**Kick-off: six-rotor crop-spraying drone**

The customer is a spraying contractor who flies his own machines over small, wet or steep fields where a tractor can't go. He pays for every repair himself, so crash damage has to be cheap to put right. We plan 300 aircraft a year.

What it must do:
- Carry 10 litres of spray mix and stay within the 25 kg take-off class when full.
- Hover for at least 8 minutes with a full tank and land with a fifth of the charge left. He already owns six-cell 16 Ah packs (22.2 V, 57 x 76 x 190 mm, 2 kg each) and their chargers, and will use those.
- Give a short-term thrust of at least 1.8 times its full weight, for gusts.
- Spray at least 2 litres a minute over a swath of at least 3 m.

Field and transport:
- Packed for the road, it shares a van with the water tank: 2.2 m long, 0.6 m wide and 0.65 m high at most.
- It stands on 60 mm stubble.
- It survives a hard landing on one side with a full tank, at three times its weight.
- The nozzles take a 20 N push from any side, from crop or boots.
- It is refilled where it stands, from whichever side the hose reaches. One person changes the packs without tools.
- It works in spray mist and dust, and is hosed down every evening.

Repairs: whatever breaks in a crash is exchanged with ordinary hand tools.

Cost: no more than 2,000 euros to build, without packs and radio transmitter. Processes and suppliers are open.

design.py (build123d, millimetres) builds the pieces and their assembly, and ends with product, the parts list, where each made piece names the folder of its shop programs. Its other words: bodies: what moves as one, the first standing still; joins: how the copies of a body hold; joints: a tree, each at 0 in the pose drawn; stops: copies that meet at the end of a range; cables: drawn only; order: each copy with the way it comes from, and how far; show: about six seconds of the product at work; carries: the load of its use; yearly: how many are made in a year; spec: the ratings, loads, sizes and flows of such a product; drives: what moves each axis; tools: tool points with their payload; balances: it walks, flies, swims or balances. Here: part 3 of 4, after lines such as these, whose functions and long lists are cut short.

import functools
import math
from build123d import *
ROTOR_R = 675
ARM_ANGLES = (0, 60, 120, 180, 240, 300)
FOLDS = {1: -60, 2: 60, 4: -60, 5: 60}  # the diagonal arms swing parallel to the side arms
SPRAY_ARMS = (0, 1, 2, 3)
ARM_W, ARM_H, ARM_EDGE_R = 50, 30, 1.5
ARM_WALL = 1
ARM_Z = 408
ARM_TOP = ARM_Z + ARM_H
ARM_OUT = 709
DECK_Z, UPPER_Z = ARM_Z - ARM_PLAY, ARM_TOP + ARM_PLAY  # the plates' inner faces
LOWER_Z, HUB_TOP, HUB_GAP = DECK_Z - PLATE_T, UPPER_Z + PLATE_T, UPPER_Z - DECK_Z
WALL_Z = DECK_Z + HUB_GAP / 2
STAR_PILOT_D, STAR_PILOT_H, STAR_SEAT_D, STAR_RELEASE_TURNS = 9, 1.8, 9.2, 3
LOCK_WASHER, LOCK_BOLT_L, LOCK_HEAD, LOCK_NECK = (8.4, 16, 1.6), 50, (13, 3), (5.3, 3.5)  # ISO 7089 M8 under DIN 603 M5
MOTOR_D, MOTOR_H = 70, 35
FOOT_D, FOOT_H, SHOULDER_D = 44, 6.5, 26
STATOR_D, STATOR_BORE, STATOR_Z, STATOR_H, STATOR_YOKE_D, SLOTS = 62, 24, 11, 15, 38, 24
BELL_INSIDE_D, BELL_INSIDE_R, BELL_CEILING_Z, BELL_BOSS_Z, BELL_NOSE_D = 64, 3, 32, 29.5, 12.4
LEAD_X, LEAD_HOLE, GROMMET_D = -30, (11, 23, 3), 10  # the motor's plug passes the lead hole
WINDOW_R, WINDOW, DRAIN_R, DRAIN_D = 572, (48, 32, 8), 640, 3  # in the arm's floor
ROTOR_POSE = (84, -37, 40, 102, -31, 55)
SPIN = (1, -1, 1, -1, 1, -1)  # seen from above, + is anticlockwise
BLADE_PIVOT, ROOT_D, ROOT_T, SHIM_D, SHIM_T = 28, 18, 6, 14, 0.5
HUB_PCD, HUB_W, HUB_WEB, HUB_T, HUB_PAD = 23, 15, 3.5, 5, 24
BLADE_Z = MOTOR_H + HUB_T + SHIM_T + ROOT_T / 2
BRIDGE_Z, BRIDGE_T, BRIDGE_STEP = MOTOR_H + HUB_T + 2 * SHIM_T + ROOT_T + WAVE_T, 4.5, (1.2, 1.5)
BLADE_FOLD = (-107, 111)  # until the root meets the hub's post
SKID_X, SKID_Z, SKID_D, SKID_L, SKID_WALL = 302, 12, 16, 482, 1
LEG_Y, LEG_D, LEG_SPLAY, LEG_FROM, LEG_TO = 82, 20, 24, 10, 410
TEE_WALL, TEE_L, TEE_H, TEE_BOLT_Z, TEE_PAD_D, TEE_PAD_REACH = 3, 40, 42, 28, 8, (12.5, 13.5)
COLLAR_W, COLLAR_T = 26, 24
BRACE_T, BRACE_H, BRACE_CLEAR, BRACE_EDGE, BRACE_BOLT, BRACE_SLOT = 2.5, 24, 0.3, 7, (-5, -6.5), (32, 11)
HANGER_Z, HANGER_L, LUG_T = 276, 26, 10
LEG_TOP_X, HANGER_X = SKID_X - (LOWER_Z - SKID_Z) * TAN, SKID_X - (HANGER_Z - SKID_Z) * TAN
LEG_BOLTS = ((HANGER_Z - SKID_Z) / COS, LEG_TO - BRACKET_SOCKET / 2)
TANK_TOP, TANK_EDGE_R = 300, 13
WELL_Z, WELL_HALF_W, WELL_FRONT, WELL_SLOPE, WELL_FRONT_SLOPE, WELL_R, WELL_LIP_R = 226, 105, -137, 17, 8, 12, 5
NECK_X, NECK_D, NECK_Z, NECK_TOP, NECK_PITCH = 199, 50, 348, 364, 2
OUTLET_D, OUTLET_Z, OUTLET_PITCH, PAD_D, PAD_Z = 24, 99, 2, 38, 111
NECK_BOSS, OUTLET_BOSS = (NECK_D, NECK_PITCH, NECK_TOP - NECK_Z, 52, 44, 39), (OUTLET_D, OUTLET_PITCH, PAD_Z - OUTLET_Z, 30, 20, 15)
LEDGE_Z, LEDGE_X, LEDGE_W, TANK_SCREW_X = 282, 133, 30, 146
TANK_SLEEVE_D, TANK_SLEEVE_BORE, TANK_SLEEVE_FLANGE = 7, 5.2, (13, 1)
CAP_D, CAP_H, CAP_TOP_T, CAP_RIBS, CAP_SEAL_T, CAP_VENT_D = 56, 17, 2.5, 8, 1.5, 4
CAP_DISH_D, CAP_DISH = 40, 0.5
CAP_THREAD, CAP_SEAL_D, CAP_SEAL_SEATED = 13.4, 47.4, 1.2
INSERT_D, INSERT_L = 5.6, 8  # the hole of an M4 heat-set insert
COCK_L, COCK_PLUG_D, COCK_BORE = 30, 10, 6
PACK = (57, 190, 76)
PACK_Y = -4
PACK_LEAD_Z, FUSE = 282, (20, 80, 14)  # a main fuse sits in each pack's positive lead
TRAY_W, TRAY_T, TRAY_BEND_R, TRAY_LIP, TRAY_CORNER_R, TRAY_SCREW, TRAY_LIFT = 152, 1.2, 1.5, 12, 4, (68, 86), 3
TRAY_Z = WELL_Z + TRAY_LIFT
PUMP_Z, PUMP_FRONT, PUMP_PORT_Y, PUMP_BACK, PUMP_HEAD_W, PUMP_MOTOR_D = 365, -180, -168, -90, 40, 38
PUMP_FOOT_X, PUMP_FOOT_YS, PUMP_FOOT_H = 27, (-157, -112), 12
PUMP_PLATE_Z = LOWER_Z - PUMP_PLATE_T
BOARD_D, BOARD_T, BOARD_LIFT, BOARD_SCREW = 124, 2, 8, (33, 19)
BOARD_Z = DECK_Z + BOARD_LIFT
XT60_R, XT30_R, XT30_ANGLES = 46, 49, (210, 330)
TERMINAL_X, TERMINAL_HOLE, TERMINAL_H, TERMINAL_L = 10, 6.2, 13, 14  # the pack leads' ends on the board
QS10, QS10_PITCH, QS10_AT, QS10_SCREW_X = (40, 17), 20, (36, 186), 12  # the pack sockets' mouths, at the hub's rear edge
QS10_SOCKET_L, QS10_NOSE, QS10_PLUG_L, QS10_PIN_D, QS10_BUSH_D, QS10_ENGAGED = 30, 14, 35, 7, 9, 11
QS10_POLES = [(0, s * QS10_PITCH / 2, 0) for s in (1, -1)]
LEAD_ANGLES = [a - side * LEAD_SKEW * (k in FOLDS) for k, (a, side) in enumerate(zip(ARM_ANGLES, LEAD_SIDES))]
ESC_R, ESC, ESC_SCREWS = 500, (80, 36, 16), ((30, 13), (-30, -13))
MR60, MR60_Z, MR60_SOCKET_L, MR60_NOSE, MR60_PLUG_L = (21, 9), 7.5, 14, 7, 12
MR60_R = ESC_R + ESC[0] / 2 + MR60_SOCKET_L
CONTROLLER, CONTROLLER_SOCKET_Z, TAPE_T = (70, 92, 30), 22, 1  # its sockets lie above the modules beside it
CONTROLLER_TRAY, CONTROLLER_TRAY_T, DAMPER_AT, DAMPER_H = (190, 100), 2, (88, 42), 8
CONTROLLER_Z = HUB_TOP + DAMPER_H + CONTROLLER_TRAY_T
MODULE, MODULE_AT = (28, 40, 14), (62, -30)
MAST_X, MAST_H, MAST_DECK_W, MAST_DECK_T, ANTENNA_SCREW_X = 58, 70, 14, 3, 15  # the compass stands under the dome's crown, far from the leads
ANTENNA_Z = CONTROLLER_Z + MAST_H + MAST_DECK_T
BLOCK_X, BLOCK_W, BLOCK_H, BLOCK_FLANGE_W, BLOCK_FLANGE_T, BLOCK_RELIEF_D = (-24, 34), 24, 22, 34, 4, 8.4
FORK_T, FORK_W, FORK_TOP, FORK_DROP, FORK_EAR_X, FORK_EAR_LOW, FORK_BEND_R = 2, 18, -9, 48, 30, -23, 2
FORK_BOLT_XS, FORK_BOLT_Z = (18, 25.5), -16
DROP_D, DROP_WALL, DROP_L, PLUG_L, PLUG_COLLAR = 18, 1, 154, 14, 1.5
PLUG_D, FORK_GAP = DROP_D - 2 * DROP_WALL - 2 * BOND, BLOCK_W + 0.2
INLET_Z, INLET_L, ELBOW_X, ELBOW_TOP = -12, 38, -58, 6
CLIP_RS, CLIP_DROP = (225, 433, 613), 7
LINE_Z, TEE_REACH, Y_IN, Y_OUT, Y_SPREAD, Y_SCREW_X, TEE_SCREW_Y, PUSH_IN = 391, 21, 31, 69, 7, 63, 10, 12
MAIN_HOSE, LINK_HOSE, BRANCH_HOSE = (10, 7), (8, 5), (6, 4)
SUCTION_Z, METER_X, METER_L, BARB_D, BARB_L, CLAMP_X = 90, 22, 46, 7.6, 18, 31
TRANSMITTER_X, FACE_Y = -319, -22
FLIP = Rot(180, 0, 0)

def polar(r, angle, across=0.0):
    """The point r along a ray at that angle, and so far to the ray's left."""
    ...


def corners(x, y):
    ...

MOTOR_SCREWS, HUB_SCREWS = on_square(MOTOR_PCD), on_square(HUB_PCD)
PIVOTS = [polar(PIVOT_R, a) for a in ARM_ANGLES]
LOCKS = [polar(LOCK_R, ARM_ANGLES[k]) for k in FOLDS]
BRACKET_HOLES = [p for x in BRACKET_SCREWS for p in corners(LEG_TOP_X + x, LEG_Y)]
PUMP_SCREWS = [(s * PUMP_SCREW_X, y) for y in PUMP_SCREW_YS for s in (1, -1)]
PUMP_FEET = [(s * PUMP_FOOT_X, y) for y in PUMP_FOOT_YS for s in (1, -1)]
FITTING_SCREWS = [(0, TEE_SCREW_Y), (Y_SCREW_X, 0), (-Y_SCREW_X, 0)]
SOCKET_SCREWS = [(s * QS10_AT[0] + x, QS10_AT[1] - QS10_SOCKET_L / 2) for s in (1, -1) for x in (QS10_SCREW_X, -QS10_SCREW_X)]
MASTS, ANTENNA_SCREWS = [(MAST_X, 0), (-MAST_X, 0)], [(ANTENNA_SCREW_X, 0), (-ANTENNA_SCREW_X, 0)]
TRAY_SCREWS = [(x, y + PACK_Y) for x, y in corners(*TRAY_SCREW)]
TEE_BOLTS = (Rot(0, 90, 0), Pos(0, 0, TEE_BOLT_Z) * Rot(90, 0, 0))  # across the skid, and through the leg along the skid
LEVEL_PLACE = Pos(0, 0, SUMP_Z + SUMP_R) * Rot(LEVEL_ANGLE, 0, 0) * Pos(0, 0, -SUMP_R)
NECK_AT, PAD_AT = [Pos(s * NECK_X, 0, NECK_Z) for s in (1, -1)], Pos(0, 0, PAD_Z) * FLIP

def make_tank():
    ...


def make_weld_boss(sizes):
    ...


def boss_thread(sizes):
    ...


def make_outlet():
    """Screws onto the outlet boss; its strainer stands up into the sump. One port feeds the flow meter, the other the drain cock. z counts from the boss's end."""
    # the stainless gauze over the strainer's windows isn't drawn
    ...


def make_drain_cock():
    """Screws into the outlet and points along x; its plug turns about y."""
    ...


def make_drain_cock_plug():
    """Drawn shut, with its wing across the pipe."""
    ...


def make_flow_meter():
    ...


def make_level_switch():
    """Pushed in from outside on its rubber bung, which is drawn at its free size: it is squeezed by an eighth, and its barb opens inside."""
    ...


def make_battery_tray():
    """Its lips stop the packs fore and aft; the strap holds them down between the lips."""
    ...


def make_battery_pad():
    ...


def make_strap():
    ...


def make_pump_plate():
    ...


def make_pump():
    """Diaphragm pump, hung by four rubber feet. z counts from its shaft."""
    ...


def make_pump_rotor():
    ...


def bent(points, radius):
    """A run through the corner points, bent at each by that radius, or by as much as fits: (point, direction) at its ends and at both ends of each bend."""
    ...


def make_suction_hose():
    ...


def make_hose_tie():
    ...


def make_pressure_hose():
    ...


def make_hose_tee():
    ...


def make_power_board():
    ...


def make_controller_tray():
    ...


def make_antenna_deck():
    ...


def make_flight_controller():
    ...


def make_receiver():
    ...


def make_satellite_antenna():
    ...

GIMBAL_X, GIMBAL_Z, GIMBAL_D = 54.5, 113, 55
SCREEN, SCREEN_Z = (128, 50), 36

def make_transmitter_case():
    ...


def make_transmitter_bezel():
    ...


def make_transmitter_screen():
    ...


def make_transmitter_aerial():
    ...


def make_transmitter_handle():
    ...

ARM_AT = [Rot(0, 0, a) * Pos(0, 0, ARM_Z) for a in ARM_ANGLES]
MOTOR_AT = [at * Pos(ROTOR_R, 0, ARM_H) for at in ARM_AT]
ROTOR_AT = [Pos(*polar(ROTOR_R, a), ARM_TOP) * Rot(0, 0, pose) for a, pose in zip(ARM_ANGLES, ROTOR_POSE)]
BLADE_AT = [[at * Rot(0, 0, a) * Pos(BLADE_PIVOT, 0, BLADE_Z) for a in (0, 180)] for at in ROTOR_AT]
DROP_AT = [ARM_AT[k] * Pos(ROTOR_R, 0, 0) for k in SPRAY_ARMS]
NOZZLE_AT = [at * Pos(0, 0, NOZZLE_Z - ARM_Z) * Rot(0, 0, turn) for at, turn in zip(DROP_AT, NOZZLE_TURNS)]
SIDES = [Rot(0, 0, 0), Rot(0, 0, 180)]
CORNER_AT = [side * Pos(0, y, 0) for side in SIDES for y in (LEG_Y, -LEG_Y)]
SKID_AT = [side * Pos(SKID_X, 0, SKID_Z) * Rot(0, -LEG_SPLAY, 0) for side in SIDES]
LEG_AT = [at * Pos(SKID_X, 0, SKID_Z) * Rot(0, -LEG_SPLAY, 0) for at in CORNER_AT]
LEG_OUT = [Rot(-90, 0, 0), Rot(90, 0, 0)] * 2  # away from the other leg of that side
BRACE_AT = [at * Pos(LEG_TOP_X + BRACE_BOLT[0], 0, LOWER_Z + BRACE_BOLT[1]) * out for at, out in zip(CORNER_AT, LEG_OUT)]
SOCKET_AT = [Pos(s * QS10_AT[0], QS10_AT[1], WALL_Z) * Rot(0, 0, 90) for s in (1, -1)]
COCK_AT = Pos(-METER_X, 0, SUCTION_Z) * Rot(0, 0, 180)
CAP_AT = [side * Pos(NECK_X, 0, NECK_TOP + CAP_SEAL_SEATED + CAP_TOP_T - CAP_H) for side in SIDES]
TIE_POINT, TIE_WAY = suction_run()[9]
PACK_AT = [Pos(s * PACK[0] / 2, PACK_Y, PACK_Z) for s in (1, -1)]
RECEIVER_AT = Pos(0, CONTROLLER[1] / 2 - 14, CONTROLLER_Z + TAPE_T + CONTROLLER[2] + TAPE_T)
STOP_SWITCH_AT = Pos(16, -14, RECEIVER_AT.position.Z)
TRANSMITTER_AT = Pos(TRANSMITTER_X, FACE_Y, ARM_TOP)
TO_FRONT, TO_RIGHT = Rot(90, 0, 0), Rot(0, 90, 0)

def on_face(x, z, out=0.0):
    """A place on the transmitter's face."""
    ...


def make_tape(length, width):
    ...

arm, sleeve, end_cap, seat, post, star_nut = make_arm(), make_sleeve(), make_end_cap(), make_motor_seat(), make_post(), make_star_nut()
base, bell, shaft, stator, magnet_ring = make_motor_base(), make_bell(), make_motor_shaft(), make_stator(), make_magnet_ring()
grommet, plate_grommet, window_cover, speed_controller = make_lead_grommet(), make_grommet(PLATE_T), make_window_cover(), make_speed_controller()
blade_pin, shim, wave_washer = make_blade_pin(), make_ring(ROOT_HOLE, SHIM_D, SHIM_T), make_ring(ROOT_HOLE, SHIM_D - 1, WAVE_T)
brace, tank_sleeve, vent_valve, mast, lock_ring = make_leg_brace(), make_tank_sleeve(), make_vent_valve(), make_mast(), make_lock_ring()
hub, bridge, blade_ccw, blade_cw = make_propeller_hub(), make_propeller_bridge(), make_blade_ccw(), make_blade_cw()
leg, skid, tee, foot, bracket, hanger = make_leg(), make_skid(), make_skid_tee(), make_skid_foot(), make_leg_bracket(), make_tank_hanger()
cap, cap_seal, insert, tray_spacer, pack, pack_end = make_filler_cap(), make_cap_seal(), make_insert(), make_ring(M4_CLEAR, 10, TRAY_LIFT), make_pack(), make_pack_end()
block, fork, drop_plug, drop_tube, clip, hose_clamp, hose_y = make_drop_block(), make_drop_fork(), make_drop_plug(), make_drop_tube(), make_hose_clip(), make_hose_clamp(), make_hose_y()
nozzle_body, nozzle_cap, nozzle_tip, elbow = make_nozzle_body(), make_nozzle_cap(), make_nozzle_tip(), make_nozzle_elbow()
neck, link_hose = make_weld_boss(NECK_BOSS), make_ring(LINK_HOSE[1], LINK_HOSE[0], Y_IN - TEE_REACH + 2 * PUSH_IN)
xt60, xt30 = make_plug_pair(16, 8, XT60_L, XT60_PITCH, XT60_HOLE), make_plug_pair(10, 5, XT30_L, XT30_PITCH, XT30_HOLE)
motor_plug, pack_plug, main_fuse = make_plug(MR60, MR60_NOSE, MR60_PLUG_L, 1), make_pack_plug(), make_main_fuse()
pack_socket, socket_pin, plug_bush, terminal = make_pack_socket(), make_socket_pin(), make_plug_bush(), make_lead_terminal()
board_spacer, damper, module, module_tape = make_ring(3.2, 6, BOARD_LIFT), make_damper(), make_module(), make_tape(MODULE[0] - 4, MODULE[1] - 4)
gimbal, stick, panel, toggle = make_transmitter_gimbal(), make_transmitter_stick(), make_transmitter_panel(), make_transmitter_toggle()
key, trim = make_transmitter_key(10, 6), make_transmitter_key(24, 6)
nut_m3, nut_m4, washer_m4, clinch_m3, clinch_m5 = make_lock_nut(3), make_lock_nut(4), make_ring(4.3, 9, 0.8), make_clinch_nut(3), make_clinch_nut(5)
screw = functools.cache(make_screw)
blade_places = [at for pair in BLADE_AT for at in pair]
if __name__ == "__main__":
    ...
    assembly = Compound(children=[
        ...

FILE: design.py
        *[at * Pos(MR60_R, 0, ARM_WALL + MR60_Z) * motor_plug for at in ARM_AT],  # Motor plug
        *[at * Pos(WINDOW_R, 0, 0) * FLIP * window_cover for at in ARM_AT],  # Window cover
        *[at * Pos(ARM_OUT, 0, ARM_H / 2) * TO_RIGHT * end_cap for at in ARM_AT],  # End cap
        *[at * Pos(ESC_R, 0, ARM_WALL) * speed_controller for at in ARM_AT],  # Speed controller
        *[at * Pos(ESC_R + x, y, 0) * FLIP * screw("ISO7380", 3, 5) for at in ARM_AT for x, y in ESC_SCREWS],  # Speed controller screw
        *[at * Pos(ROTOR_R, 0, ARM_WALL) * seat for at in ARM_AT],  # Motor seat
        *[at * Pos(LEAD_X, 0, 0) * grommet for at in MOTOR_AT],  # Grommet
        *[at * base for at in MOTOR_AT],  # Motor base
        *[at * Pos(*p, -BLOCK_FLANGE_T) * FLIP * screw("ISO4762", 4, 40) for at in DROP_AT for p in MOTOR_SCREWS],  # Long motor screw
        *[at * Pos(*p, -ARM_H) * FLIP * screw("ISO4762", 4, 35) for at in MOTOR_AT[4:] for p in MOTOR_SCREWS],  # Short motor screw
        *[at * stator for at in MOTOR_AT],  # Stator
        *[at * bell for at in ROTOR_AT],  # Bell
        *[at * magnet_ring for at in ROTOR_AT],  # Magnet ring
        *[at * shaft for at in ROTOR_AT],  # Motor shaft
        *[at * Pos(0, 0, MOTOR_H) * hub for at in ROTOR_AT],  # Propeller hub
        *[at * Pos(0, 0, MOTOR_H - BLADE_Z) * blade_pin for at in blade_places],  # Blade pin
        *[at * Pos(*p, MOTOR_H + HUB_WEB) * screw("ISO7380", 3, 8) for at in ROTOR_AT for p in HUB_SCREWS],  # Hub screw
        *[at * blade_ccw for pair, spin in zip(BLADE_AT, SPIN) if spin > 0 for at in pair],  # Anticlockwise blade
        *[at * blade_cw for pair, spin in zip(BLADE_AT, SPIN) if spin < 0 for at in pair],  # Clockwise blade
        *[at * Pos(0, 0, z) * shim for z in (-ROOT_T / 2 - SHIM_T, ROOT_T / 2) for at in blade_places],  # Shim
        *[at * Pos(0, 0, ROOT_T / 2 + SHIM_T) * wave_washer for at in blade_places],  # Wave washer
        *[at * Pos(0, 0, BRIDGE_Z) * bridge for at in ROTOR_AT],  # Propeller bridge
        *[at * Pos(0, 0, BRIDGE_Z + BRIDGE_T - BLADE_Z - 0.02) * screw("ISO10642", 4, 12) for at in blade_places],  # Pivot screw

        *[at * leg for at in LEG_AT],  # Leg
        *[at * Pos(LEG_TOP_X, 0, LOWER_Z) * bracket for at in CORNER_AT],  # Leg bracket
        *[Pos(*p, DECK_Z) * screw("ISO7380", 5, 10) for p in BRACKET_HOLES],  # Bracket screw
        *[side * Pos(0, LEG_Y - COLLAR_T / 2, LOWER_Z) * TO_FRONT * brace for side in SIDES],  # Leg brace
        *[at * Pos(0, 0, COLLAR_T / 2) * screw("ISO4762", 4, 35) for at in BRACE_AT],  # Brace bolt
        *[at * FLIP * Pos(0, 0, COLLAR_T / 2 + BRACE_T) * nut_m4 for at in BRACE_AT],  # Brace nut
        *[at * Pos(HANGER_X, 0, HANGER_Z) * hanger for at in CORNER_AT],  # Tank hanger
        *[at * Pos(0, 0, z) * out * Pos(0, 0, COLLAR_T / 2) * screw("ISO4762", 4, 35) for z in LEG_BOLTS for at, out in zip(LEG_AT, LEG_OUT)],  # Leg bolt
        *[at * Pos(0, 0, z) * out * FLIP * Pos(0, 0, COLLAR_T / 2 + t) * nut_m4 for z, t in zip(LEG_BOLTS, (0, BRACE_T)) for at, out in zip(LEG_AT, LEG_OUT)],  # Leg nut
        *[at * tee for at in LEG_AT],  # Skid tee
        *[at * skid for at in SKID_AT],  # Skid
        *[at * TEE_BOLTS[0] * Pos(0, 0, TEE_PAD_REACH[0]) * screw("ISO7380", 3, 30) for at in LEG_AT],  # Skid bolt
        *[at * Pos(0, 0, TEE_BOLT_Z) * out * Pos(0, 0, TEE_PAD_REACH[1]) * screw("ISO4762", 3, 35) for at, out in zip(LEG_AT, LEG_OUT)],  # Tee bolt
        *[at * TEE_BOLTS[0] * FLIP * Pos(0, 0, TEE_PAD_REACH[0]) * nut_m3 for at in LEG_AT],  # Skid nut
        *[at * Pos(0, 0, TEE_BOLT_Z) * out * FLIP * Pos(0, 0, TEE_PAD_REACH[1]) * nut_m3 for at, out in zip(LEG_AT, LEG_OUT)],  # Tee nut
        *[at * Rot(a, 0, 0) * Pos(0, 0, SKID_L / 2) * foot for at in SKID_AT for a in (-90, 90)],  # Skid foot

        make_tank(),  # Tank-1
        *[at * neck for at in NECK_AT],  # Filler neck
        PAD_AT * make_weld_boss(OUTLET_BOSS),  # Outlet boss-1
        *[at * Pos(TANK_SCREW_X, 0, LEDGE_Z) * tank_sleeve for at in CORNER_AT],  # Tank sleeve
        *[at * Pos(TANK_SCREW_X, 0, TANK_TOP + TANK_SLEEVE_FLANGE[1]) * screw("ISO7380", 5, 30) for at in CORNER_AT],  # Tank screw
        *[side * Pos(NECK_X, 0, NECK_TOP + CAP_SEAL_SEATED - CAP_SEAL_T) * cap_seal for side in SIDES],  # Cap seal
        *[at * cap for at in CAP_AT],  # Filler cap
        *[at * Pos(0, 0, CAP_H - CAP_DISH) * vent_valve for at in CAP_AT],  # Vent valve
        Pos(0, 0, OUTLET_Z) * make_outlet(),  # Outlet-1
        Pos(METER_X, 0, SUCTION_Z) * make_flow_meter(),  # Flow meter-1
        COCK_AT * make_drain_cock(),  # Drain cock-1
        COCK_AT * Pos(COCK_L / 2, 0, 0) * make_drain_cock_plug(),  # Drain cock plug-1
        LEVEL_PLACE * make_level_switch(),  # Level switch-1
        *[Pos(*p, WELL_Z) * insert for p in TRAY_SCREWS],  # Tray insert
        *[Pos(*p, WELL_Z) * tray_spacer for p in TRAY_SCREWS],  # Tray spacer
        Pos(0, PACK_Y, TRAY_Z) * make_battery_tray(),  # Battery tray-1
        *[Pos(*p, TRAY_Z + TRAY_T) * washer_m4 for p in TRAY_SCREWS],  # Tray washer
        *[Pos(*p, TRAY_Z + TRAY_T + 0.8) * screw("ISO7380", 4, 12) for p in TRAY_SCREWS],  # Tray screw
        Pos(0, PACK_Y, TRAY_Z + TRAY_T) * make_battery_pad(),  # Battery pad-1
        *[at * pack for at in PACK_AT],  # Pack
        *[at * Pos(0, s * (PACK[1] - 1) / 2, PACK[2] / 2) * pack_end for at in PACK_AT for s in (1, -1)],  # Pack end
        *[Pos(s * PACK[0] / 2 + QS10_PITCH / 2, PACK_Y + PACK[1] / 2, PACK_LEAD_Z) * main_fuse for s in (1, -1)],  # Main fuse
        Pos(0, 0, TRAY_Z) * make_strap(),  # Strap-1

        Pos(0, 0, PUMP_PLATE_Z) * make_pump_plate(),  # Pump plate-1
        *[Pos(*p, DECK_Z) * screw("ISO7380", 3, 8) for p in PUMP_SCREWS],  # Pump plate screw
        Pos(0, 0, PUMP_Z) * make_pump(),  # Pump-1
        Pos(0, PUMP_BACK, PUMP_Z) * TO_FRONT * make_pump_rotor(),  # Pump rotor-1
        *[Pos(*p, PUMP_PLATE_Z - PUMP_FOOT_H) * FLIP * screw("ISO7380", 4, 16) for p in PUMP_FEET],  # Pump screw
        make_suction_hose(),  # Suction hose-1
        make_pressure_hose(),  # Pressure hose-1
        Plane(TIE_POINT, z_dir=TIE_WAY).location * make_hose_tie(),  # Hose tie-1
        *[Pos(s * CLAMP_X, PUMP_PORT_Y, PUMP_Z) * Rot(0, -s * 90, 0) * hose_clamp for s in (1, -1)],  # Hose clamp
        Pos(METER_X + METER_L + 7, 0, SUCTION_Z) * Rot(0, -90, 0) * hose_clamp,  # Hose clamp-3
        Pos(0, 0, LINE_Z) * make_hose_tee(),  # Hose tee-1
        *[side * Pos(TEE_REACH - PUSH_IN, 0, LINE_Z) * TO_RIGHT * link_hose for side in SIDES],  # Link hose
        *[side * Pos(0, 0, LINE_Z) * hose_y for side in SIDES],  # Hose Y
        *[Pos(*p, DECK_Z) * screw("ISO7380", 3, 30) for p in FITTING_SCREWS],  # Fitting screw
        *[Pos(*p, LINE_Z - 7.5) * FLIP * nut_m3 for p in FITTING_SCREWS],  # Fitting nut
        *[ARM_AT[k] * Pos(r, 0, 0) * clip for k in SPRAY_ARMS for r in CLIP_RS],  # Hose clip
        *[at * block for at in DROP_AT],  # Drop block
        *[at * fork for at in DROP_AT],  # Drop fork
        *[at * Pos(x, -FORK_GAP / 2 - FORK_T, FORK_BOLT_Z) * TO_FRONT * screw("ISO4762", 3, 35) for at in DROP_AT for x in FORK_BOLT_XS],  # Fork bolt
        *[at * Pos(x, FORK_GAP / 2 + FORK_T, FORK_BOLT_Z) * TO_FRONT * FLIP * nut_m3 for at in DROP_AT for x in FORK_BOLT_XS],  # Fork nut
        *[at * Pos(0, 0, -FORK_DROP - PLUG_COLLAR) * drop_plug for at in DROP_AT],  # Drop plug
        *[at * Pos(0, 0, FORK_T - FORK_DROP) * screw("ISO7380", 5, 12) for at in DROP_AT],  # Drop screw
        *[at * drop_tube for at in NOZZLE_AT],  # Drop tube
        *[at * nozzle_body for at in NOZZLE_AT],  # Nozzle body
        *[at * nozzle_cap for at in NOZZLE_AT],  # Nozzle cap
        *[at * nozzle_tip for at in NOZZLE_AT],  # Nozzle tip
        *[at * elbow for at in NOZZLE_AT],  # Nozzle elbow

        Pos(0, 0, BOARD_Z) * make_power_board(),  # Power board-1
        *[Pos(*p, DECK_Z) * board_spacer for p in corners(*BOARD_SCREW)],  # Board spacer
        *[Pos(*p, LOWER_Z) * FLIP * screw("ISO7380", 3, 20) for p in corners(*BOARD_SCREW)],  # Board screw
        *[Pos(*p, BOARD_Z + BOARD_T) * nut_m3 for p in corners(*BOARD_SCREW)],  # Board nut
        *[Rot(0, 0, a) * Pos(XT60_R, 0, BOARD_Z + BOARD_T) * xt60 for a in LEAD_ANGLES],  # Arm plug
        *[Rot(0, 0, a) * Pos(XT30_R, 0, BOARD_Z + BOARD_T) * xt30 for a in XT30_ANGLES],  # Supply plug
        *[Pos(s * TERMINAL_X, 0, BOARD_Z + BOARD_T) * terminal for s in (1, -1)],  # Lead terminal
        *[at * pack_socket for at in SOCKET_AT],  # Pack socket
        *[at * Pos(*p) * Pos(-QS10_SOCKET_L, 0, 0) * TO_RIGHT * socket_pin for at in SOCKET_AT for p in QS10_POLES],  # Socket pin
        *[Pos(*p, LOWER_Z) * FLIP * screw("ISO7380", 3, 8) for p in SOCKET_SCREWS],  # Socket screw
        *[at * pack_plug for at in SOCKET_AT],  # Pack plug
        *[at * Pos(*p) * Pos(-QS10_NOSE, 0, 0) * TO_RIGHT * plug_bush for at in SOCKET_AT for p in QS10_POLES],  # Plug bush
        *[Pos(*p, HUB_TOP) * damper for p in corners(*DAMPER_AT)],  # Damper
        *[Pos(*p, UPPER_Z) * FLIP * screw("ISO7380", 3, 5) for p in corners(*DAMPER_AT)],  # Lower damper screw
        Pos(0, 0, HUB_TOP + DAMPER_H) * make_controller_tray(),  # Controller tray-1
        *[Pos(*p, CONTROLLER_Z) * screw("ISO7380", 3, 5) for p in corners(*DAMPER_AT)],  # Upper damper screw
        Pos(0, 0, CONTROLLER_Z) * make_tape(CONTROLLER[0] - 6, CONTROLLER[1] - 6),  # Controller tape-1
        Pos(0, 0, CONTROLLER_Z + TAPE_T) * make_flight_controller(),  # Flight controller-1
        RECEIVER_AT * Pos(0, 0, -TAPE_T) * Rot(0, 0, 90) * module_tape,  # Module tape-1
        *[Pos(s * MODULE_AT[0], MODULE_AT[1], CONTROLLER_Z) * module_tape for s in (-1, 1)],  # Module tape
        RECEIVER_AT * make_receiver(),  # Receiver-1
        STOP_SWITCH_AT * Pos(0, 0, -TAPE_T) * module_tape,  # Module tape-4
        STOP_SWITCH_AT * module,  # Stop switch-1
        Pos(-MODULE_AT[0], MODULE_AT[1], CONTROLLER_Z + TAPE_T) * module,  # Power module-1
        Pos(*MODULE_AT, CONTROLLER_Z + TAPE_T) * module,  # Pump regulator-1
        *[Pos(*p, CONTROLLER_Z) * mast for p in MASTS],  # Mast
        *[at * screw("ISO7380", 3, 8) for end, z in ((FLIP, HUB_TOP + DAMPER_H), (Pos(), ANTENNA_Z)) for at in (Pos(*p, z) * end for p in MASTS)],  # Mast screw
        Pos(0, 0, CONTROLLER_Z + MAST_H) * make_antenna_deck(),  # Antenna deck-1
        *[Pos(*p, CONTROLLER_Z + MAST_H) * FLIP * screw("ISO7380", 3, 8) for p in ANTENNA_SCREWS],  # Antenna screw
        Pos(0, 0, ANTENNA_Z) * make_satellite_antenna(),  # Satellite antenna-1

        TRANSMITTER_AT * make_transmitter_case(),  # Transmitter case-1
        *[on_face(s * GIMBAL_X, GIMBAL_Z) * gimbal for s in (1, -1)],  # Transmitter gimbal
        *[on_face(s * GIMBAL_X, GIMBAL_Z, 12) * stick for s in (1, -1)],  # Transmitter stick
        on_face(0, SCREEN_Z) * make_transmitter_bezel(),  # Transmitter bezel-1
        on_face(0, SCREEN_Z) * make_transmitter_screen(),  # Transmitter screen-1
        *[on_face(0, 0, 0.5) * Rot(0, a, 0) * panel for a in (0, 180)],  # Transmitter panel
        *[on_face(s * 75, z) * key for s in (1, -1) for z in (23, 35, 47)],  # Transmitter key
        *[on_face(s * GIMBAL_X, 74) * trim for s in (1, -1)],  # Transmitter trim
        *[on_face(x, z, out) * Rot(0, 0, 90) * trim for x, z, out in ((-16.6, 100, 0), (16.6, 100, 0), (0, 90, 4))],  # Transmitter trim
        *[on_face(s * x, 159, 1) * toggle for s in (1, -1) for x in (45, 58, 71)],  # Transmitter toggle
        *[TRANSMITTER_AT * Pos(s * 78, y, 173.4) * Rot(0, s * 23.5, 0) * toggle for s in (1, -1) for y in (15, 33)],  # Transmitter toggle

        TRANSMITTER_AT * Pos(0, 16, 184) * make_transmitter_aerial(),  # Transmitter aerial-1
        TRANSMITTER_AT * Pos(0, 50.7, 155) * make_transmitter_handle(),  # Transmitter handle-1
    ])


# ================================================================ the product
def copies(piece, count, first=1):
    return [f"{piece}-{n}" for n in range(first, first + count)]


def of(piece, k, count=1):
    """The copies of a piece that belong to arm, leg or nozzle k."""
    return copies(piece, count, k * count + 1)


def made(material, finish, folder, **more):
    return {"folder": folder, "material": material, "finish": finish, **more}


def bought(name, finish, grams, material, **more):
    return {"bought": name, "finish": finish, "grams": grams, "material": material, **more}


def standard(name, finish="stainless steel"):
    return {"bought": name, "finish": finish}


def thread(d, pitch, start, end, male=False):
    return {"male": male, "d": d, "pitch": pitch, "from": list(start), "to": list(end)}


def put(names, way=None, travel=40):
    step = {"put": [names] if isinstance(names, str) else names}
    return {**step, "from": [round(v, 5) for v in way], "travel": travel} if way else step


def laid(names, how):
    return {"put": [names] if isinstance(names, str) else names, "in_place": how}


def way(place, x, y, z):
    """A direction of that place, in the product's frame."""
    return tuple((place * Pos(x, y, z)).position - place.position)


ABOVE, BELOW = (0, 0, 1), (0, 0, -1)
ARM_NAMES = copies("Black arm", 4) + copies("Red arm", 2)
BLADE_NAMES = [of("Anticlockwise blade" if spin > 0 else "Clockwise blade", k // 2, 2) for k, spin in enumerate(SPIN)]
LOCK_OF = {k: n for n, k in enumerate(FOLDS)}
ALUMINIUM, LAMINATE, BLACK, RED, CARBON = "aluminium 6061-T6", "phenolic laminate", "#16171a anodised aluminium", "#c81e32 anodised aluminium", "#2b2d31 plastic"
PLATE_BLACK, BLACK_STAINLESS = "#2b2d31 anodised aluminium", "#202124 stainless steel"
PUMP = "diaphragm pump with brushless motor 12 V 40 W, 3 L/min at 3.3 bar, with bypass relief valve, on rubber feet"
MOTOR = "outrunner motor 6215, 180 rpm/V, 24 slots 28 poles, 50 V 30 A, complete with shielded bearings, balanced"
PACK_SOCKET, PACK_PLUG = "QS10-S anti-spark socket with screw foot, 180 A, 400 A for 10 s", "QS10-S anti-spark plug, 180 A, 400 A for 10 s"
COCK = "plug cock M12 x 1, 6 mm bore"
NOZZLE = "anti-drip spray nozzle with diaphragm check valve, 100-mesh tip strainer, quarter-turn cap and 110-015 fan tip"
BATTERY = "lithium polymer pack 6S 22.2 V 16 Ah 25C with protection board and thermistor"
RADIO = "radio transmitter 2.4 GHz, 16 channels, two sticks"

PIECES = {
    "Lower plate": made(ALUMINIUM, PLATE_BLACK, "lower_plate"),
    "Upper plate": made(ALUMINIUM, PLATE_BLACK, "upper_plate"),
    "Hub wall": made("foam", "black foam", "hub_wall"),
    "Post": made(ALUMINIUM, BLACK, "post"),
    "Star nut": made(ALUMINIUM, "aluminium", "star_nut"),
    "Dome": made("PC", "#1a1620 smoked glossy plastic", "dome"),
    "Dome gasket": made("foam", "black foam", "dome_gasket"),
    "Black arm": made(ALUMINIUM, BLACK, "arm"),
    "Red arm": made(ALUMINIUM, RED, "arm"),
    "Sleeve": made(ALUMINIUM, "#77766e anodised aluminium", "sleeve"),
    "Lock sleeve": made(ALUMINIUM, "aluminium", "lock_sleeve"),
    "Mouth guard": made("rubber EPDM", "black rubber", "mouth_guard"),
    "End cap": made("rubber EPDM", "black rubber", "end_cap"),
    "Motor seat": made("aluminium 6063-T6", "aluminium", "motor_seat"),
    "Blade pin": made("stainless steel 303", "stainless steel", "blade_pin"),
    "Propeller hub": made(ALUMINIUM, RED, "propeller_hub"),
    "Propeller bridge": made(ALUMINIUM, RED, "propeller_bridge"),
    "Anticlockwise blade": made("PA6-GF30", "#6f727a plastic", "blade_ccw"),
    "Clockwise blade": made("PA6-GF30", "#6f727a plastic", "blade_cw"),
    "Leg": made(ALUMINIUM, BLACK, "leg"),
    "Skid": made(ALUMINIUM, BLACK, "skid"),
    "Leg bracket": made(ALUMINIUM, BLACK, "leg_bracket"),
    "Leg brace": made(ALUMINIUM, BLACK, "leg_brace"),
    "Tank sleeve": made(ALUMINIUM, "aluminium", "tank_sleeve"),
    "Tank hanger": made(ALUMINIUM, BLACK, "tank_hanger"),
    "Skid tee": made("PA6-GF30", "black plastic", "skid_tee"),
    "Skid foot": made("rubber EPDM", "black rubber", "skid_foot"),
    "Tank": made("HDPE", "#e9eadf plastic", "tank"),
    "Filler neck": made("HDPE", "#e9eadf plastic", "filler_neck", threads=boss_thread(NECK_BOSS)),
    "Outlet boss": made("HDPE", "#e9eadf plastic", "outlet_boss", threads=boss_thread(OUTLET_BOSS)),
    "Filler cap": made("PP", "#f0f0ec plastic", "filler_cap", threads=[thread(NECK_D, NECK_PITCH, (0, 0, 0), (0, 0, CAP_THREAD))]),
    "Cap seal": made("rubber EPDM", "black rubber", "cap_seal"),
    "Battery tray": made("aluminium 5052-H32", BLACK, "battery_tray"),
    "Battery pad": made("foam", "black foam", "battery_pad"),
    "Controller tray": made(LAMINATE, CARBON, "controller_tray"),
    "Antenna deck": made(LAMINATE, CARBON, "antenna_deck"),
    "Pump plate": made(ALUMINIUM, BLACK, "pump_plate"),
    "Drop block": made(ALUMINIUM, BLACK, "drop_block"),
    "Drop fork": made("aluminium 5052-H32", "aluminium", "drop_fork"),
    "Drop plug": made(ALUMINIUM, BLACK, "drop_plug"),
    "Drop tube": made(ALUMINIUM, BLACK, "drop_tube"),
    "Power board": made("FR4", "#1c5a32 plastic", "power_board"),

    "Motor base": bought(MOTOR, BLACK, 44, "aluminium", threads=[thread(4, 0.7, (*p, 0), (*p, FOOT_H)) for p in MOTOR_SCREWS]),
    "Stator": bought(MOTOR, "copper", 165, "electrical steel"),
    "Bell": bought(MOTOR, BLACK, 28, "aluminium", threads=[thread(3, 0.5, (*p, MOTOR_H), (*p, BELL_BOSS_Z)) for p in HUB_SCREWS]),
    "Magnet ring": bought(MOTOR, "blackened steel", 88, "steel"),
    "Motor shaft": bought(MOTOR, "stainless steel", 30, "stainless steel 420"),
    "Motor plug": bought("MR60 three-pole plug, 60 A", "#e8c11c plastic", 4, "PA6"),
    "Speed controller": bought("potted brushless speed controller 12S 50 V 80 A with MR60 socket and isolated signal input, fed with 5 V by its signal lead", "#303236 paint", 75, "aluminium",
                               threads=[thread(3, 0.5, (*p, 0), (*p, 5)) for p in ESC_SCREWS]),
    "Grommet": bought("slit rubber grommet for an 11 x 23 hole in a 1 mm panel", "black rubber", 0.9, "rubber EPDM"),
    "Window cover": bought("blind rubber grommet for a 48 x 32 hole in a 1 mm panel", "black rubber", 2.8, "rubber EPDM"),
    "Plate grommet": bought("rubber grommet for a 10 mm hole in a 2 mm panel", "black rubber", 0.4, "rubber EPDM"),
    "Lock bolt": bought("coach bolt DIN 603 M5x50 with polyamide patch", "stainless steel", 9, "stainless steel 304", threads=[thread(5, 0.8, (0, 0, 16 - LOCK_BOLT_L), (0, 0, -LOCK_BOLT_L), True)]),
    "Shim": bought("PTFE shim washer 7.2 x 14 x 0.5", "white plastic", 0.1, "PTFE"),
    "Wave washer": bought("wave spring washer 7.2 x 13, free height 1.3, 40 N at 0.6", "stainless steel", 0.2, "stainless spring steel 301"),
    "Pack": bought(BATTERY, "#a9aaa8 plastic", 1990, "lithium polymer"),
    "Pack end": bought(BATTERY, "#25282a plastic", 1, "foam"),
    "Main fuse": bought("slow strip fuse 200 A, 58 V DC, with two cable lugs for 6 AWG and shrink sleeve", "black plastic", 35, "PA6"),
    "Strap": bought("hook-and-loop strap 48 mm", "#2a2c33 fabric", 18, "fabric"),
    "Tray insert": bought("heat-set insert M4 x 8, knurl 6.3, for a 5.6 hole", "brass", 1.1, "brass", threads=[thread(4, 0.7, (0, 0, 0), (0, 0, -INSERT_L))]),
    "Vent valve": bought("duckbill and umbrella combination valve for a 4 mm hole, opens inward at 2 mbar and outward at 10 mbar", "white rubber", 0.2, "rubber FKM"),
    "Tray spacer": bought("nylon spacer 4.5 x 10 x 3", "black plastic", 0.2, "PA6"),
    "Outlet": bought("tank outlet tee M24 x 2 with 50-mesh strainer and gasket", "black plastic", 16, "PP",
                     threads=[thread(OUTLET_D, OUTLET_PITCH, (0, 0, 10), (0, 0, 0)),
                              *[thread(12, 1, (s * METER_X, 0, SUCTION_Z - OUTLET_Z), (s * (METER_X - 8), 0, SUCTION_Z - OUTLET_Z)) for s in (1, -1)]]),
    "Drain cock": bought(COCK, "black plastic", 5, "PP", threads=[thread(12, 1, (0, 0, 0), (-8, 0, 0), True)]),
    "Drain cock plug": bought(COCK, "black plastic", 2, "acetal (POM)"),
    "Flow meter": bought("turbine flow meter 0.3 to 6 L/min, 5 V", "black plastic", 28, "acetal (POM)", threads=[thread(12, 1, (0, 0, 0), (-8, 0, 0), True)]),
    "Level switch": bought("float level switch 5 V on a rubber bung", "white plastic", 9, "rubber EPDM"),
    "Pump": bought(PUMP, "#17181a plastic", 230, "PA6-GF30"),
    "Pump rotor": bought(PUMP, "stainless steel", 70, "stainless steel 304"),
    "Suction hose": bought("polyurethane hose 10 x 7, suction length", "clear", 24, "TPU", tube=MAIN_HOSE[0]),
    "Pressure hose": bought("polyurethane hose 10 x 7, pressure length", "clear", 22, "TPU", tube=MAIN_HOSE[0]),
    "Link hose": bought("polyurethane hose 8 x 5", "clear", 1.3, "TPU", tube=LINK_HOSE[0]),
    "Hose clamp": bought("worm-drive hose clip 8 to 12", "stainless steel", 4, "stainless steel 304"),
    "Hose tie": bought("cable tie 3 mm", "black plastic", 0.2, "PA6"),
    "Hose tee": bought("push-fit reducing tee 10-8-8 with fixing hole", "black plastic", 14, "PBT-GF30"),
    "Hose Y": bought("push-fit reducing Y 8-6-6 with fixing hole", "black plastic", 11, "PBT-GF30"),
    "Hose clip": bought("self-adhesive hose guide 6 mm", "black plastic", 1.1, "PA6"),
    "Nozzle body": bought(NOZZLE, "#141517 plastic", 34, "PA6", threads=[thread(10, 1, (-INLET_L, 0, INLET_Z), (8 - INLET_L, 0, INLET_Z))]),
    "Nozzle cap": bought(NOZZLE, "#0c9c4c plastic", 8, "PA6"),
    "Nozzle tip": bought(NOZZLE, "#0c9c4c plastic", 3, "acetal (POM)"),
    "Nozzle elbow": bought("push-fit elbow 6 mm, M10 x 1", "#efeee6 plastic", 6, "acetal (POM)", threads=[thread(10, 1, (-INLET_L, 0, INLET_Z), (8 - INLET_L, 0, INLET_Z), True)]),
    "Board spacer": bought("nylon spacer 3.2 x 6 x 8", "white plastic", 0.2, "PA6"),
    "Arm plug": bought("XT60PW socket and plug, 60 A", "#e8c11c plastic", 8, "PA6"),
    "Supply plug": bought("XT30PW socket and plug, 15 A", "#e8c11c plastic", 3, "PA6"),
    "Lead terminal": bought("copper crimp terminal for 6 AWG, with solder pin and sleeve, 200 A", "copper", 7, "copper"),
    "Pack socket": bought(PACK_SOCKET, "black plastic", 18, "PA6",
                          threads=[thread(3, 0.5, (-QS10_SOCKET_L / 2, y, DECK_Z - WALL_Z), (-QS10_SOCKET_L / 2, y, DECK_Z - WALL_Z + 7.5)) for y in (QS10_SCREW_X, -QS10_SCREW_X)]),
    "Socket pin": bought(PACK_SOCKET, "brass", 7, "copper"),
    "Pack plug": bought(PACK_PLUG, "black plastic", 12, "PA6"),
    "Plug bush": bought(PACK_PLUG, "brass", 8, "copper"),
    "Mast": bought("nylon standoff M3 x 70, female at both ends", "black plastic", 2, "PA6", threads=[thread(3, 0.5, (0, 0, 0), (0, 0, 8)), thread(3, 0.5, (0, 0, MAST_H), (0, 0, MAST_H - 8))]),
    "Damper": bought("rubber bobbin mount 8 x 8, M3 female", "black rubber", 1.5, "rubber NR",
                     threads=[thread(3, 0.5, (0, 0, 0), (0, 0, 3.5)), thread(3, 0.5, (0, 0, DAMPER_H), (0, 0, DAMPER_H - 3.5))]),
    "Controller tape": bought("double-sided foam tape 64 x 86", "grey foam", 2, "foam"),
    "Module tape": bought("double-sided foam tape 24 x 36", "grey foam", 0.4, "foam"),
    "Flight controller": bought("flight controller 5 V 3 W with gyroscopes, accelerometers and barometer, motor sockets on a separately fed 5 V rail", "#d4d4d8 paint", 150, "aluminium"),
    "Receiver": bought("radio receiver 2.4 GHz 5 V", "black plastic", 17, "ABS"),
    "Stop switch": bought("receiver-worked electronic switch 5 V 3 A, closed at rest", "black plastic", 12, "ABS"),
    "Power module": bought("power module 12S to 5 V 3 A with voltage sensing and fuse", "#b01c28 paint", 28, "aluminium"),
    "Pump regulator": bought("pump regulator 12S to 12 V 5 A with signal input and fuse", "#303236 paint", 32, "aluminium"),
    "Satellite antenna": bought("satellite receiver with compass 5 V", "black plastic", 33, "ABS", threads=[thread(3, 0.5, (*p, 0), (*p, 6)) for p in ANTENNA_SCREWS]),
    "Transmitter case": bought(RADIO, "#b9b9bb paint", 660, "ABS"),
    "Transmitter gimbal": bought(RADIO, "black plastic", 40, "ABS"),
    "Transmitter stick": bought(RADIO, "chrome", 3, "aluminium"),
    "Transmitter bezel": bought(RADIO, "black plastic", 5, "acrylic"),
    "Transmitter screen": bought(RADIO, "#4f7040 plastic", 9, "glass"),
    "Transmitter panel": bought(RADIO, "black plastic", 1, "ABS"),
    "Transmitter key": bought(RADIO, "black plastic", 0.3, "ABS"),
    "Transmitter trim": bought(RADIO, "black plastic", 0.5, "ABS"),
    "Transmitter toggle": bought(RADIO, "chrome", 3, "brass"),
    "Transmitter aerial": bought(RADIO, "black plastic", 9, "ABS"),
    "Transmitter handle": bought(RADIO, "chrome", 20, "aluminium"),

    "Lower post screw": standard("ISO7380 M3x8", BLACK_STAINLESS), "Upper post screw": standard("ISO4762 M3x8", BLACK_STAINLESS),
    "Arm bolt": standard("ISO4762 M5x40"), "Arm nut": standard("CLINCH M5"), "Lock washer": standard("ISO7089 M8"), "Lock ring": standard("ORING 5x1.5", "black rubber"),
    "Speed controller screw": standard("ISO7380 M3x5"),
    "Dome nut": standard("CLINCH M3"), "Dome screw": standard("ISO7380 M3x8"),
    "Long motor screw": standard("ISO4762 M4x40"), "Short motor screw": standard("ISO4762 M4x35"),
    "Hub screw": standard("ISO7380 M3x8", BLACK_STAINLESS), "Pivot screw": standard("ISO10642 M4x12"),
    "Bracket screw": standard("ISO7380 M5x10"), "Leg bolt": standard("ISO4762 M4x35"), "Leg nut": standard("ISO10511 M4"),
    "Brace bolt": standard("ISO4762 M4x35"), "Brace nut": standard("ISO10511 M4"),
    "Skid bolt": standard("ISO7380 M3x30"), "Skid nut": standard("ISO10511 M3"), "Tee bolt": standard("ISO4762 M3x35"), "Tee nut": standard("ISO10511 M3"),
    "Tank screw": standard("ISO7380 M5x30"), "Tray washer": standard("ISO7089 M4"), "Tray screw": standard("ISO7380 M4x12"),
    "Pump plate screw": standard("ISO7380 M3x8"), "Pump screw": standard("ISO7380 M4x16"),
    "Fitting screw": standard("ISO7380 M3x30"), "Fitting nut": standard("ISO10511 M3"),
    "Fork bolt": standard("ISO4762 M3x35"), "Fork nut": standard("ISO10511 M3"), "Drop screw": standard("ISO7380 M5x12"),
    "Board screw": standard("ISO7380 M3x20"), "Board nut": standard("ISO10511 M3"), "Socket screw": standard("ISO7380 M3x8"),
    "Lower damper screw": standard("ISO7380 M3x5"), "Upper damper screw": standard("ISO7380 M3x5"),
    "Mast screw": standard("ISO7380 M3x8"), "Antenna screw": standard("ISO7380 M3x8"),
}
TRANSMITTER = [name for piece, count in (("case", 1), ("gimbal", 2), ("stick", 2), ("bezel", 1), ("screen", 1), ("panel", 2), ("key", 6), ("trim", 5), ("toggle", 10), ("aerial", 1), ("handle", 1))
               for name in copies(f"Transmitter {piece}", count)]


def motor_screws(k):
    return of("Long motor screw", k, 4) if k in SPRAY_ARMS else of("Short motor screw", k - 4, 4)


def lower_shims(k):
    return of("Shim", k, 2)


def upper_shims(k):
    return of("Shim", k + 6, 2)


def outer_sleeve(k):
    return f"Lock sleeve-{LOCK_OF[k] + 1}" if k in FOLDS else f"Sleeve-{7 + k // 3}"


def on_arm(k):
    """All that is fast to folding arm k."""
    names = [ARM_NAMES[k], outer_sleeve(k), *of("Speed controller screw", k, 2), *motor_screws(k)]
    names += [f"{piece}-{k + 1}" for piece in ("Mouth guard", "End cap", "Speed controller", "Motor plug", "Window cover", "Motor seat", "Grommet", "Motor base", "Stator")]
    if k in SPRAY_ARMS:
        names += [*of("Hose clip", k, 3), *of("Fork bolt", k, 2), *of("Fork nut", k, 2)]
        names += [f"{piece}-{k + 1}" for piece in ("Drop block", "Drop fork", "Drop plug", "Drop screw", "Drop tube", "Nozzle body", "Nozzle cap", "Nozzle tip", "Nozzle elbow")]
    return names + [f"Lock {part}-{LOCK_OF[k] + 1}" for part in ("bolt", "washer", "ring")]


def on_rotor(k):
    names = [f"{piece}-{k + 1}" for piece in ("Bell", "Magnet ring", "Motor shaft", "Propeller hub", "Propeller bridge")]
    return names + of("Hub screw", k, 4) + of("Blade pin", k, 2) + of("Wave washer", k, 2) + of("Pivot screw", k, 2) + lower_shims(k) + upper_shims(k)


def arm_body(k):
    return f"arm {k + 1}" if k in FOLDS else "frame"


BODIES = {"frame": ["Lower plate-1"], **{arm_body(k): on_arm(k) for k in FOLDS}, **{f"star nut {k + 1}": of("Star nut", n) for k, n in LOCK_OF.items()},
          **{f"rotor {k + 1}": on_rotor(k) for k in range(6)}, **{f"blade {k + 1}{side}": [name] for k in range(6) for side, name in zip("ab", BLADE_NAMES[k])},
          "pump rotor": ["Pump rotor-1"], "drain plug": ["Drain cock plug-1"], "transmitter": TRANSMITTER}


def along_arm(k):
    """The turn of rotor k that lays its propeller along its arm."""
    return (ARM_ANGLES[k] - ROTOR_POSE[k] + 90) % 180 - 90


JOINTS = [
    {"name": "transmitter", "type": "slide", "on": "frame", "moves": "transmitter", "at": [TRANSMITTER_X, 0, ARM_TOP], "axis": ABOVE, "range": [0, 250], "loose": True},
    {"name": "pump", "type": "hinge", "on": "frame", "moves": "pump rotor", "at": [0, PUMP_BACK - 6, PUMP_Z], "axis": [0, 1, 0]},
    {"name": "drain", "type": "hinge", "on": "frame", "moves": "drain plug", "at": [-METER_X - COCK_L / 2, 0, SUCTION_Z], "axis": [0, 1, 0], "range": [0, 90],
     "holds_by": ["Drain cock plug-1", "Drain cock-1"]},
    *[{"name": f"lock {k + 1}", "type": "screw", "on": arm_body(k), "moves": f"star nut {k + 1}", "at": [*LOCKS[n], HUB_TOP], "axis": ABOVE, "pitch": 0.8, "range": [0, 18 * 360], "comes_out": True}
      for k, n in LOCK_OF.items()],
    *[{"name": f"fold {k + 1}", "type": "hinge", "on": "frame", "moves": arm_body(k), "at": [*PIVOTS[k], ARM_Z + ARM_H / 2], "axis": ABOVE, "range": sorted((0, swing)),
       "holds_by": [f"Star nut-{LOCK_OF[k] + 1}", "Upper plate-1"],
       "after": {f"lock {k + 1}": STAR_RELEASE_TURNS * 360, f"rotor {k + 1}": along_arm(k), f"rotor {(k + swing // 60) % 6 + 1}": along_arm((k + swing // 60) % 6)}} for k, swing in FOLDS.items()],
    *[{"name": f"rotor {k + 1}", "type": "hinge", "on": arm_body(k), "moves": f"rotor {k + 1}", "at": [*polar(ROTOR_R, a), ARM_TOP + STATOR_Z], "axis": ABOVE} for k, a in enumerate(ARM_ANGLES)],
    *[{"name": f"blade {k + 1}{side}", "type": "hinge", "on": f"rotor {k + 1}", "moves": f"blade {k + 1}{side}", "at": tuple(at.position), "axis": ABOVE,
       "range": sorted(SPIN[k] * v for v in BLADE_FOLD), "holds_by": [shim, name]}
      for k in range(6) for side, at, name, shim in zip("ab", BLADE_AT[k], BLADE_NAMES[k], upper_shims(k))],
]

JOINS = [
    *[[name, ARM_NAMES[k], "press"] for k in range(6) for name in (outer_sleeve(k), f"End cap-{k + 1}", f"Mouth guard-{k + 1}")],
    *[[f"Lock ring-{n}", f"Lock {part}-{n}", "press"] for n in range(1, 5) for part in ("sleeve", "bolt")],
    *[[name, f"Propeller hub-{k + 1}", "press"] for k in range(6) for name in of("Blade pin", k, 2)],
    *[[f"{piece}-{k + 1}", ARM_NAMES[k], "snap"] for k in range(6) for piece in ("Grommet", "Window cover")],
    *[[name, panel, "snap"] for k, panel in enumerate(("Lower plate-1", "Controller tray-1")) for name in of("Plate grommet", k, 2)],
    *[[f"Vent valve-{n}", f"Filler cap-{n}", "snap"] for n in (1, 2)],
    ["Hub wall-1", "Lower plate-1", "glue"], ["Hub wall-2", "Upper plate-1", "glue"],
    # a plug is held by its tight nose and its sprung contacts
    *[[f"Motor plug-{n}", f"Speed controller-{n}", "press"] for n in range(1, 7)], *[[f"Pack plug-{n}", f"Pack socket-{n}", "press"] for n in (1, 2)],
    *[[name, ARM_NAMES[k], "glue"] for k in SPRAY_ARMS for name in of("Hose clip", k, 3)],
    *[[f"{piece}-{k + 1}", f"Drop tube-{k + 1}", "glue"] for k in SPRAY_ARMS for piece in ("Drop plug", "Nozzle body")],
    # the dome and antenna screws have a dry polyamide patch, and no liquid goes near their plastics
    # every other screw that has no lock nut takes medium thread locker; only those on the rotors are listed
    *[[name, f"Bell-{k + 1}", "glue"] for k in range(6) for name in of("Hub screw", k, 4)],
    *[[f"Pivot screw-{n}", f"Blade pin-{n}", "glue"] for n in range(1, 13)],
    *[[name, f"Skid-{k + 1}", "press"] for k in range(2) for name in of("Skid foot", k, 2)],
    *[[name, "Upper plate-1", "press"] for name in copies("Dome nut", 4)], *[[name, "Lower plate-1", "press"] for name in copies("Arm nut", 8)],
    *[[name, "Tank-1", "press"] for name in copies("Tray insert", 4)],  # knurled, and melted in
    ["Level switch-1", "Tank-1", "snap"],
    *[[name, "Power board-1", "solder"] for name in copies("Arm plug", 6) + copies("Supply plug", 2) + copies("Lead terminal", 2)],  # the sockets; their plugs pull out
    *[[name, "Tank-1", "weld"] for name in (*copies("Filler neck", 2), "Outlet boss-1")],
    *[[name, f"Pack-{k + 1}", "glue"] for k in range(2) for name in of("Pack end", k, 2)],
    *[[f"Main fuse-{k + 1}", f"Pack end-{2 * k + 1}", "glue"] for k in range(2)],  # by its sleeve; the pack's lead holds it too
    ["Dome gasket-1", "Dome-1", "glue"], ["Battery pad-1", "Battery tray-1", "glue"],
    *[["Strap-1", name, "tie"] for name in ("Battery tray-1", "Pack-1", "Pack-2")],  # drawn tight and shut by hook and loop
    *[[tape, name, "glue"] for tape, pair in (("Controller tape-1", ("Controller tray-1", "Flight controller-1")), ("Module tape-1", ("Flight controller-1", "Receiver-1")),
                                              ("Module tape-2", ("Controller tray-1", "Power module-1")), ("Module tape-3", ("Controller tray-1", "Pump regulator-1")), ("Module tape-4", ("Flight controller-1", "Stop switch-1"))) for name in pair],
    ["Hose tie-1", "Suction hose-1", "tie"], ["Hose clamp-1", "Suction hose-1", "clamp"], ["Hose clamp-2", "Pressure hose-1", "clamp"], ["Hose clamp-3", "Suction hose-1", "clamp"],
    ["Suction hose-1", "Pump-1", "press"], ["Suction hose-1", "Flow meter-1", "press"], ["Pressure hose-1", "Pump-1", "press"],
    # a push-fit socket holds its hose by a toothed collet and seals it with an O-ring
    ["Pressure hose-1", "Hose tee-1", "press"], *[[f"Link hose-{n}", name, "press"] for n in (1, 2) for name in ("Hose tee-1", f"Hose Y-{n}")],
]


def arm_steps(k):
    """Drop tube and arm k, each built aside. The motor's plug goes down through the lead hole, and fingers push it home through the window."""
    n, out, inward, left = k + 1, way(ARM_AT[k], 1, 0, 0), way(ARM_AT[k], -1, 0, 0), way(ARM_AT[k], 0, 1, 0)
    arm = [put(ARM_NAMES[k]), put([f"Sleeve-{n}", outer_sleeve(k)], ABOVE), put(f"Mouth guard-{n}", inward, 15), put(f"Speed controller-{n}", out, 260),
           put(of("Speed controller screw", k, 2), BELOW, 10), put(f"Motor seat-{n}", out, 60), put(f"Grommet-{n}", ABOVE, 10),
           put([f"{part}-{n}" for part in ("Motor base", "Stator", "Bell", "Magnet ring", "Motor shaft")], ABOVE, 20),
           {"put": [f"Motor plug-{n}"], "path": [[round(v * (MR60_NOSE + 1), 4) for v in out], [0, 0, -20]]}, put(f"Window cover-{n}", BELOW, 10)]
    if k in FOLDS:
        arm += [put(of("Lock ring", LOCK_OF[k]), BELOW, 10)]
    if k not in SPRAY_ARMS:
        return [{"group": f"arm {n}", "steps": arm + [put(motor_screws(k), BELOW, 45), put(f"End cap-{n}", out, 20)]}]
    drop = [put(f"Drop tube-{n}"), put(f"Drop plug-{n}", ABOVE, 20), put([f"Nozzle {part}-{n}" for part in ("body", "cap", "tip")], BELOW, 25),
            put(f"Nozzle elbow-{n}", way(NOZZLE_AT[k], -1, 0, 0), 15), put(f"Drop fork-{n}", ABOVE, 10), put(f"Drop screw-{n}", ABOVE, 55)]
    arm += [put(f"Drop block-{n}", BELOW, 10), put(motor_screws(k), BELOW, 65), put(f"End cap-{n}", out, 20), put(of("Hose clip", k, 3), BELOW, 10), put(f"@drop {n}", BELOW, 25),
            put(of("Fork bolt", k, 2), way(ARM_AT[k], 0, -1, 0), 45), put(of("Fork nut", k, 2), left, 15)]
    return [{"group": f"drop {n}", "steps": drop}, {"group": f"arm {n}", "steps": arm}]


def cross_bolts(kind, side, row=0):
    """Through both legs or brackets of one side, each from outside."""
    first, (fore, aft) = 2 * side + 4 * row + 1, (way(SIDES[side], 0, y, 0) for y in (-1, 1))
    return [step for n, near, far in ((first, aft, fore), (first + 1, fore, aft)) for step in (put(f"{kind} bolt-{n}", near, 110), put(f"{kind} nut-{n}", far, 15))]


def down_leg(side):
    return way(SKID_AT[side], 0, 0, -1)


def gear_steps(side):
    """The two legs and the skid of one side."""
    first, n = 2 * side + 1, side + 1
    up, out, inward, fore, aft = (way(SKID_AT[side], *v) for v in ((0, 0, 1), (1, 0, 0), (-1, 0, 0), (0, -1, 0), (0, 1, 0)))
    return {"group": f"gear {n}", "steps": [
        put(f"Skid-{n}"), put(f"Skid tee-{first}", aft, 200), put(f"Skid tee-{first + 1}", fore, 200), put(of("Skid bolt", side, 2), out), put(of("Skid nut", side, 2), inward, 15),
        put(f"Skid foot-{first}", aft, 30), put(f"Skid foot-{first + 1}", fore, 30), put(of("Leg", side, 2), up), *cross_bolts("Tee", side)]}


def propeller_steps(k):
    return [{"group": f"hub {k + 1}", "steps": [put(f"Propeller hub-{k + 1}"), put(of("Blade pin", k, 2), BELOW, 20)]},
            put(f"@hub {k + 1}", ABOVE, 15), put(of("Hub screw", k, 4), ABOVE, 20), put(lower_shims(k), ABOVE, 15), put(BLADE_NAMES[k], ABOVE, 25),
            put(upper_shims(k), ABOVE, 10), put(of("Wave washer", k, 2), ABOVE, 10), put(f"Propeller bridge-{k + 1}", ABOVE, 10), put(of("Pivot screw", k, 2), ABOVE, 25)]


# The hub is built on a jig that carries each arm's outer end until its bolts are in. The tank comes off again with the legs, by their cross bolts.
ORDER = [
    put("Lower plate-1"), put(copies("Arm nut", 8), BELOW, 10), put(of("Plate grommet", 0, 2), ABOVE, 10),
    put("Pump plate-1", BELOW, 10), put(copies("Pump plate screw", 4), ABOVE, 15), put(["Pump-1", "Pump rotor-1"], BELOW, 10), put(copies("Pump screw", 4), BELOW, 50),
    {"group": "manifold", "steps": [put("Hose tee-1"), put("Link hose-1", (1, 0, 0), 20), put("Link hose-2", (-1, 0, 0), 20), put("Hose Y-1", (1, 0, 0), 20), put("Hose Y-2", (-1, 0, 0), 20)]},
    put("@manifold", BELOW, 10), put(copies("Fitting screw", 3), ABOVE), put(copies("Fitting nut", 3), BELOW, 15),
    put(copies("Post", 8), ABOVE, 10), put(copies("Lower post screw", 8), BELOW, 15),
    put(copies("Leg bracket", 4), BELOW, 10), put(copies("Bracket screw", 8), ABOVE, 15), put(copies("Leg brace", 2), BELOW, 60), *cross_bolts("Brace", 0), *cross_bolts("Brace", 1),
    {"group": "power board", "steps": [put("Power board-1"), put(copies("Arm plug", 6) + copies("Supply plug", 2) + copies("Lead terminal", 2), ABOVE, 15)]},
    put("Hub wall-1", ABOVE, 10), put(copies("Board screw", 4), BELOW, 45), put(copies("Board spacer", 4), ABOVE, 20), put("@power board", ABOVE, 50), put(copies("Board nut", 4), ABOVE, 15),
    *[put([f"Pack socket-{k + 1}", *of("Socket pin", k, 2)], ABOVE, 10) for k in range(2)], put(copies("Socket screw", 4), BELOW, 15),
    *[step for k in range(6) for step in (*arm_steps(k), put(f"@arm {k + 1}", ABOVE))],
    {"group": "antenna", "steps": [put("Antenna deck-1"), put("Satellite antenna-1", ABOVE, 10), put(copies("Antenna screw", 2), BELOW, 15)]},
    {"group": "controller", "steps": [
        put("Controller tray-1"), put(of("Plate grommet", 1, 2), ABOVE, 10), put(copies("Mast", 2), ABOVE, 10), put(of("Mast screw", 0, 2), BELOW, 15),
        put(["Controller tape-1", "Module tape-2", "Module tape-3"], ABOVE, 80), put(["Flight controller-1", "Power module-1", "Pump regulator-1"], ABOVE, 80),
        put(["Module tape-1", "Module tape-4"], ABOVE, 10), put(["Receiver-1", "Stop switch-1"], ABOVE, 10), put("@antenna", ABOVE, 10), put(of("Mast screw", 1, 2), ABOVE, 15)]},
    {"group": "upper deck", "steps": [
        put("Upper plate-1"), put(copies("Dome nut", 4), BELOW, 10), put(copies("Damper", 4), ABOVE, 10), put(copies("Lower damper screw", 4), BELOW, 15), put("Hub wall-2", BELOW, 10)]},
    put("@upper deck", ABOVE, 20), put(copies("Upper post screw", 8), ABOVE, 15), put(copies("Arm bolt", 8), ABOVE, 50),
    put(copies("Lock washer", 4), BELOW, 10), put(copies("Lock bolt", 4), BELOW, 55), put(copies("Star nut", 4), ABOVE, 20),
    put("@controller", ABOVE, 10), put(copies("Upper damper screw", 4), ABOVE, 15),
    {"group": "dome", "steps": [put("Dome-1"), put("Dome gasket-1", BELOW, 10)]}, put("@dome", ABOVE, 110), put(copies("Dome screw", 4), ABOVE, 15),
    gear_steps(0), gear_steps(1),
    {"group": "caps", "steps": [put(copies("Filler cap", 2)), put(copies("Vent valve", 2), ABOVE, 15), put(copies("Cap seal", 2), BELOW, 20)]},
    {"group": "tank", "steps": [
        put("Tank-1"), put(copies("Filler neck", 2), ABOVE, 10), put("Outlet boss-1", BELOW, 10),
        put(copies("Tray insert", 4), ABOVE, 90), put(copies("Tray spacer", 4), ABOVE, 90), put("Battery tray-1", ABOVE, 90),
        put(copies("Tray washer", 4), ABOVE, 90), put(copies("Tray screw", 4), ABOVE, 90), put("Battery pad-1", ABOVE, 90), put("@caps", ABOVE, 25),
        put("Outlet-1", BELOW, 45), put("Flow meter-1", (1, 0, 0), 12), put(["Drain cock-1", "Drain cock plug-1"], (-1, 0, 0), 12), put("Level switch-1", way(LEVEL_PLACE, 0, 0, -1), 40),
        *[put(of("Tank hanger", side, 2), way(SIDES[side], 1, 0, 0)) for side in range(2)], put(copies("Tank sleeve", 4), ABOVE, 25), put(copies("Tank screw", 4), ABOVE, 35),
        put("@gear 1", down_leg(0), 160), *cross_bolts("Leg", 0)]},
    put("@tank", down_leg(0), 80), *cross_bolts("Leg", 0, 1), put("@gear 2", down_leg(1), 160), *cross_bolts("Leg", 1), *cross_bolts("Leg", 1, 1),
    laid(["Suction hose-1", "Pressure hose-1"], "threaded"), {"put": ["Hose clamp-1", "Hose clamp-3"], "along": "Suction hose-1"}, {"put": ["Hose clamp-2"], "along": "Pressure hose-1"},
    laid("Hose tie-1", "tied"),
    *[{"put": [f"Pack-{k + 1}", *of("Pack end", k, 2)], "path": [[0, 0, TRAY_LIP + 2], [0, 290, 0]]} for k in range(2)],
    put(copies("Main fuse", 2), (0, 1, 0), 15), laid("Strap-1", "threaded"),  # the fuses hang in the packs' leads and are stuck on once the packs stand
    *[step for k in range(6) for step in propeller_steps(k)],
    *[put([f"Pack plug-{k + 1}", *of("Plug bush", k, 2)], (0, 1, 0), 25) for k in range(2)], put(TRANSMITTER, ABOVE, 60),
]

RED_WIRE, BLACK_WIRE = "#b3161c rubber", "black rubber"
PLUG_Z, SOCKET_Z = BOARD_Z + BOARD_T + 4, CONTROLLER_Z + TAPE_T + CONTROLLER_SOCKET_Z
SOCKET_X, SOCKET_Y = CONTROLLER[0] / 2 - 2, CONTROLLER[1] / 2 - 2
MODULE_Z = CONTROLLER_Z + TAPE_T + MODULE[2] / 2


def run_on(body, points, radius):
    return [[body, [round(v, 2) for v in p], [round(v, 4) for v in heading]] for p, heading in bent(points, radius)]


def cable(d, finish, *runs, bend=3.4):
    """Each run is a body and the corner points on it, bent by so many diameters; between two runs the cable hangs free."""
    return {"d": d, "finish": finish, "through": [point for body, points in runs for point in run_on(body, points, bend * d)]}


def in_arm(k, *points):
    """Points given along arm k, to its left, and by height."""
    return [(*polar(r, ARM_ANGLES[k], t), z) for r, t, z in points]
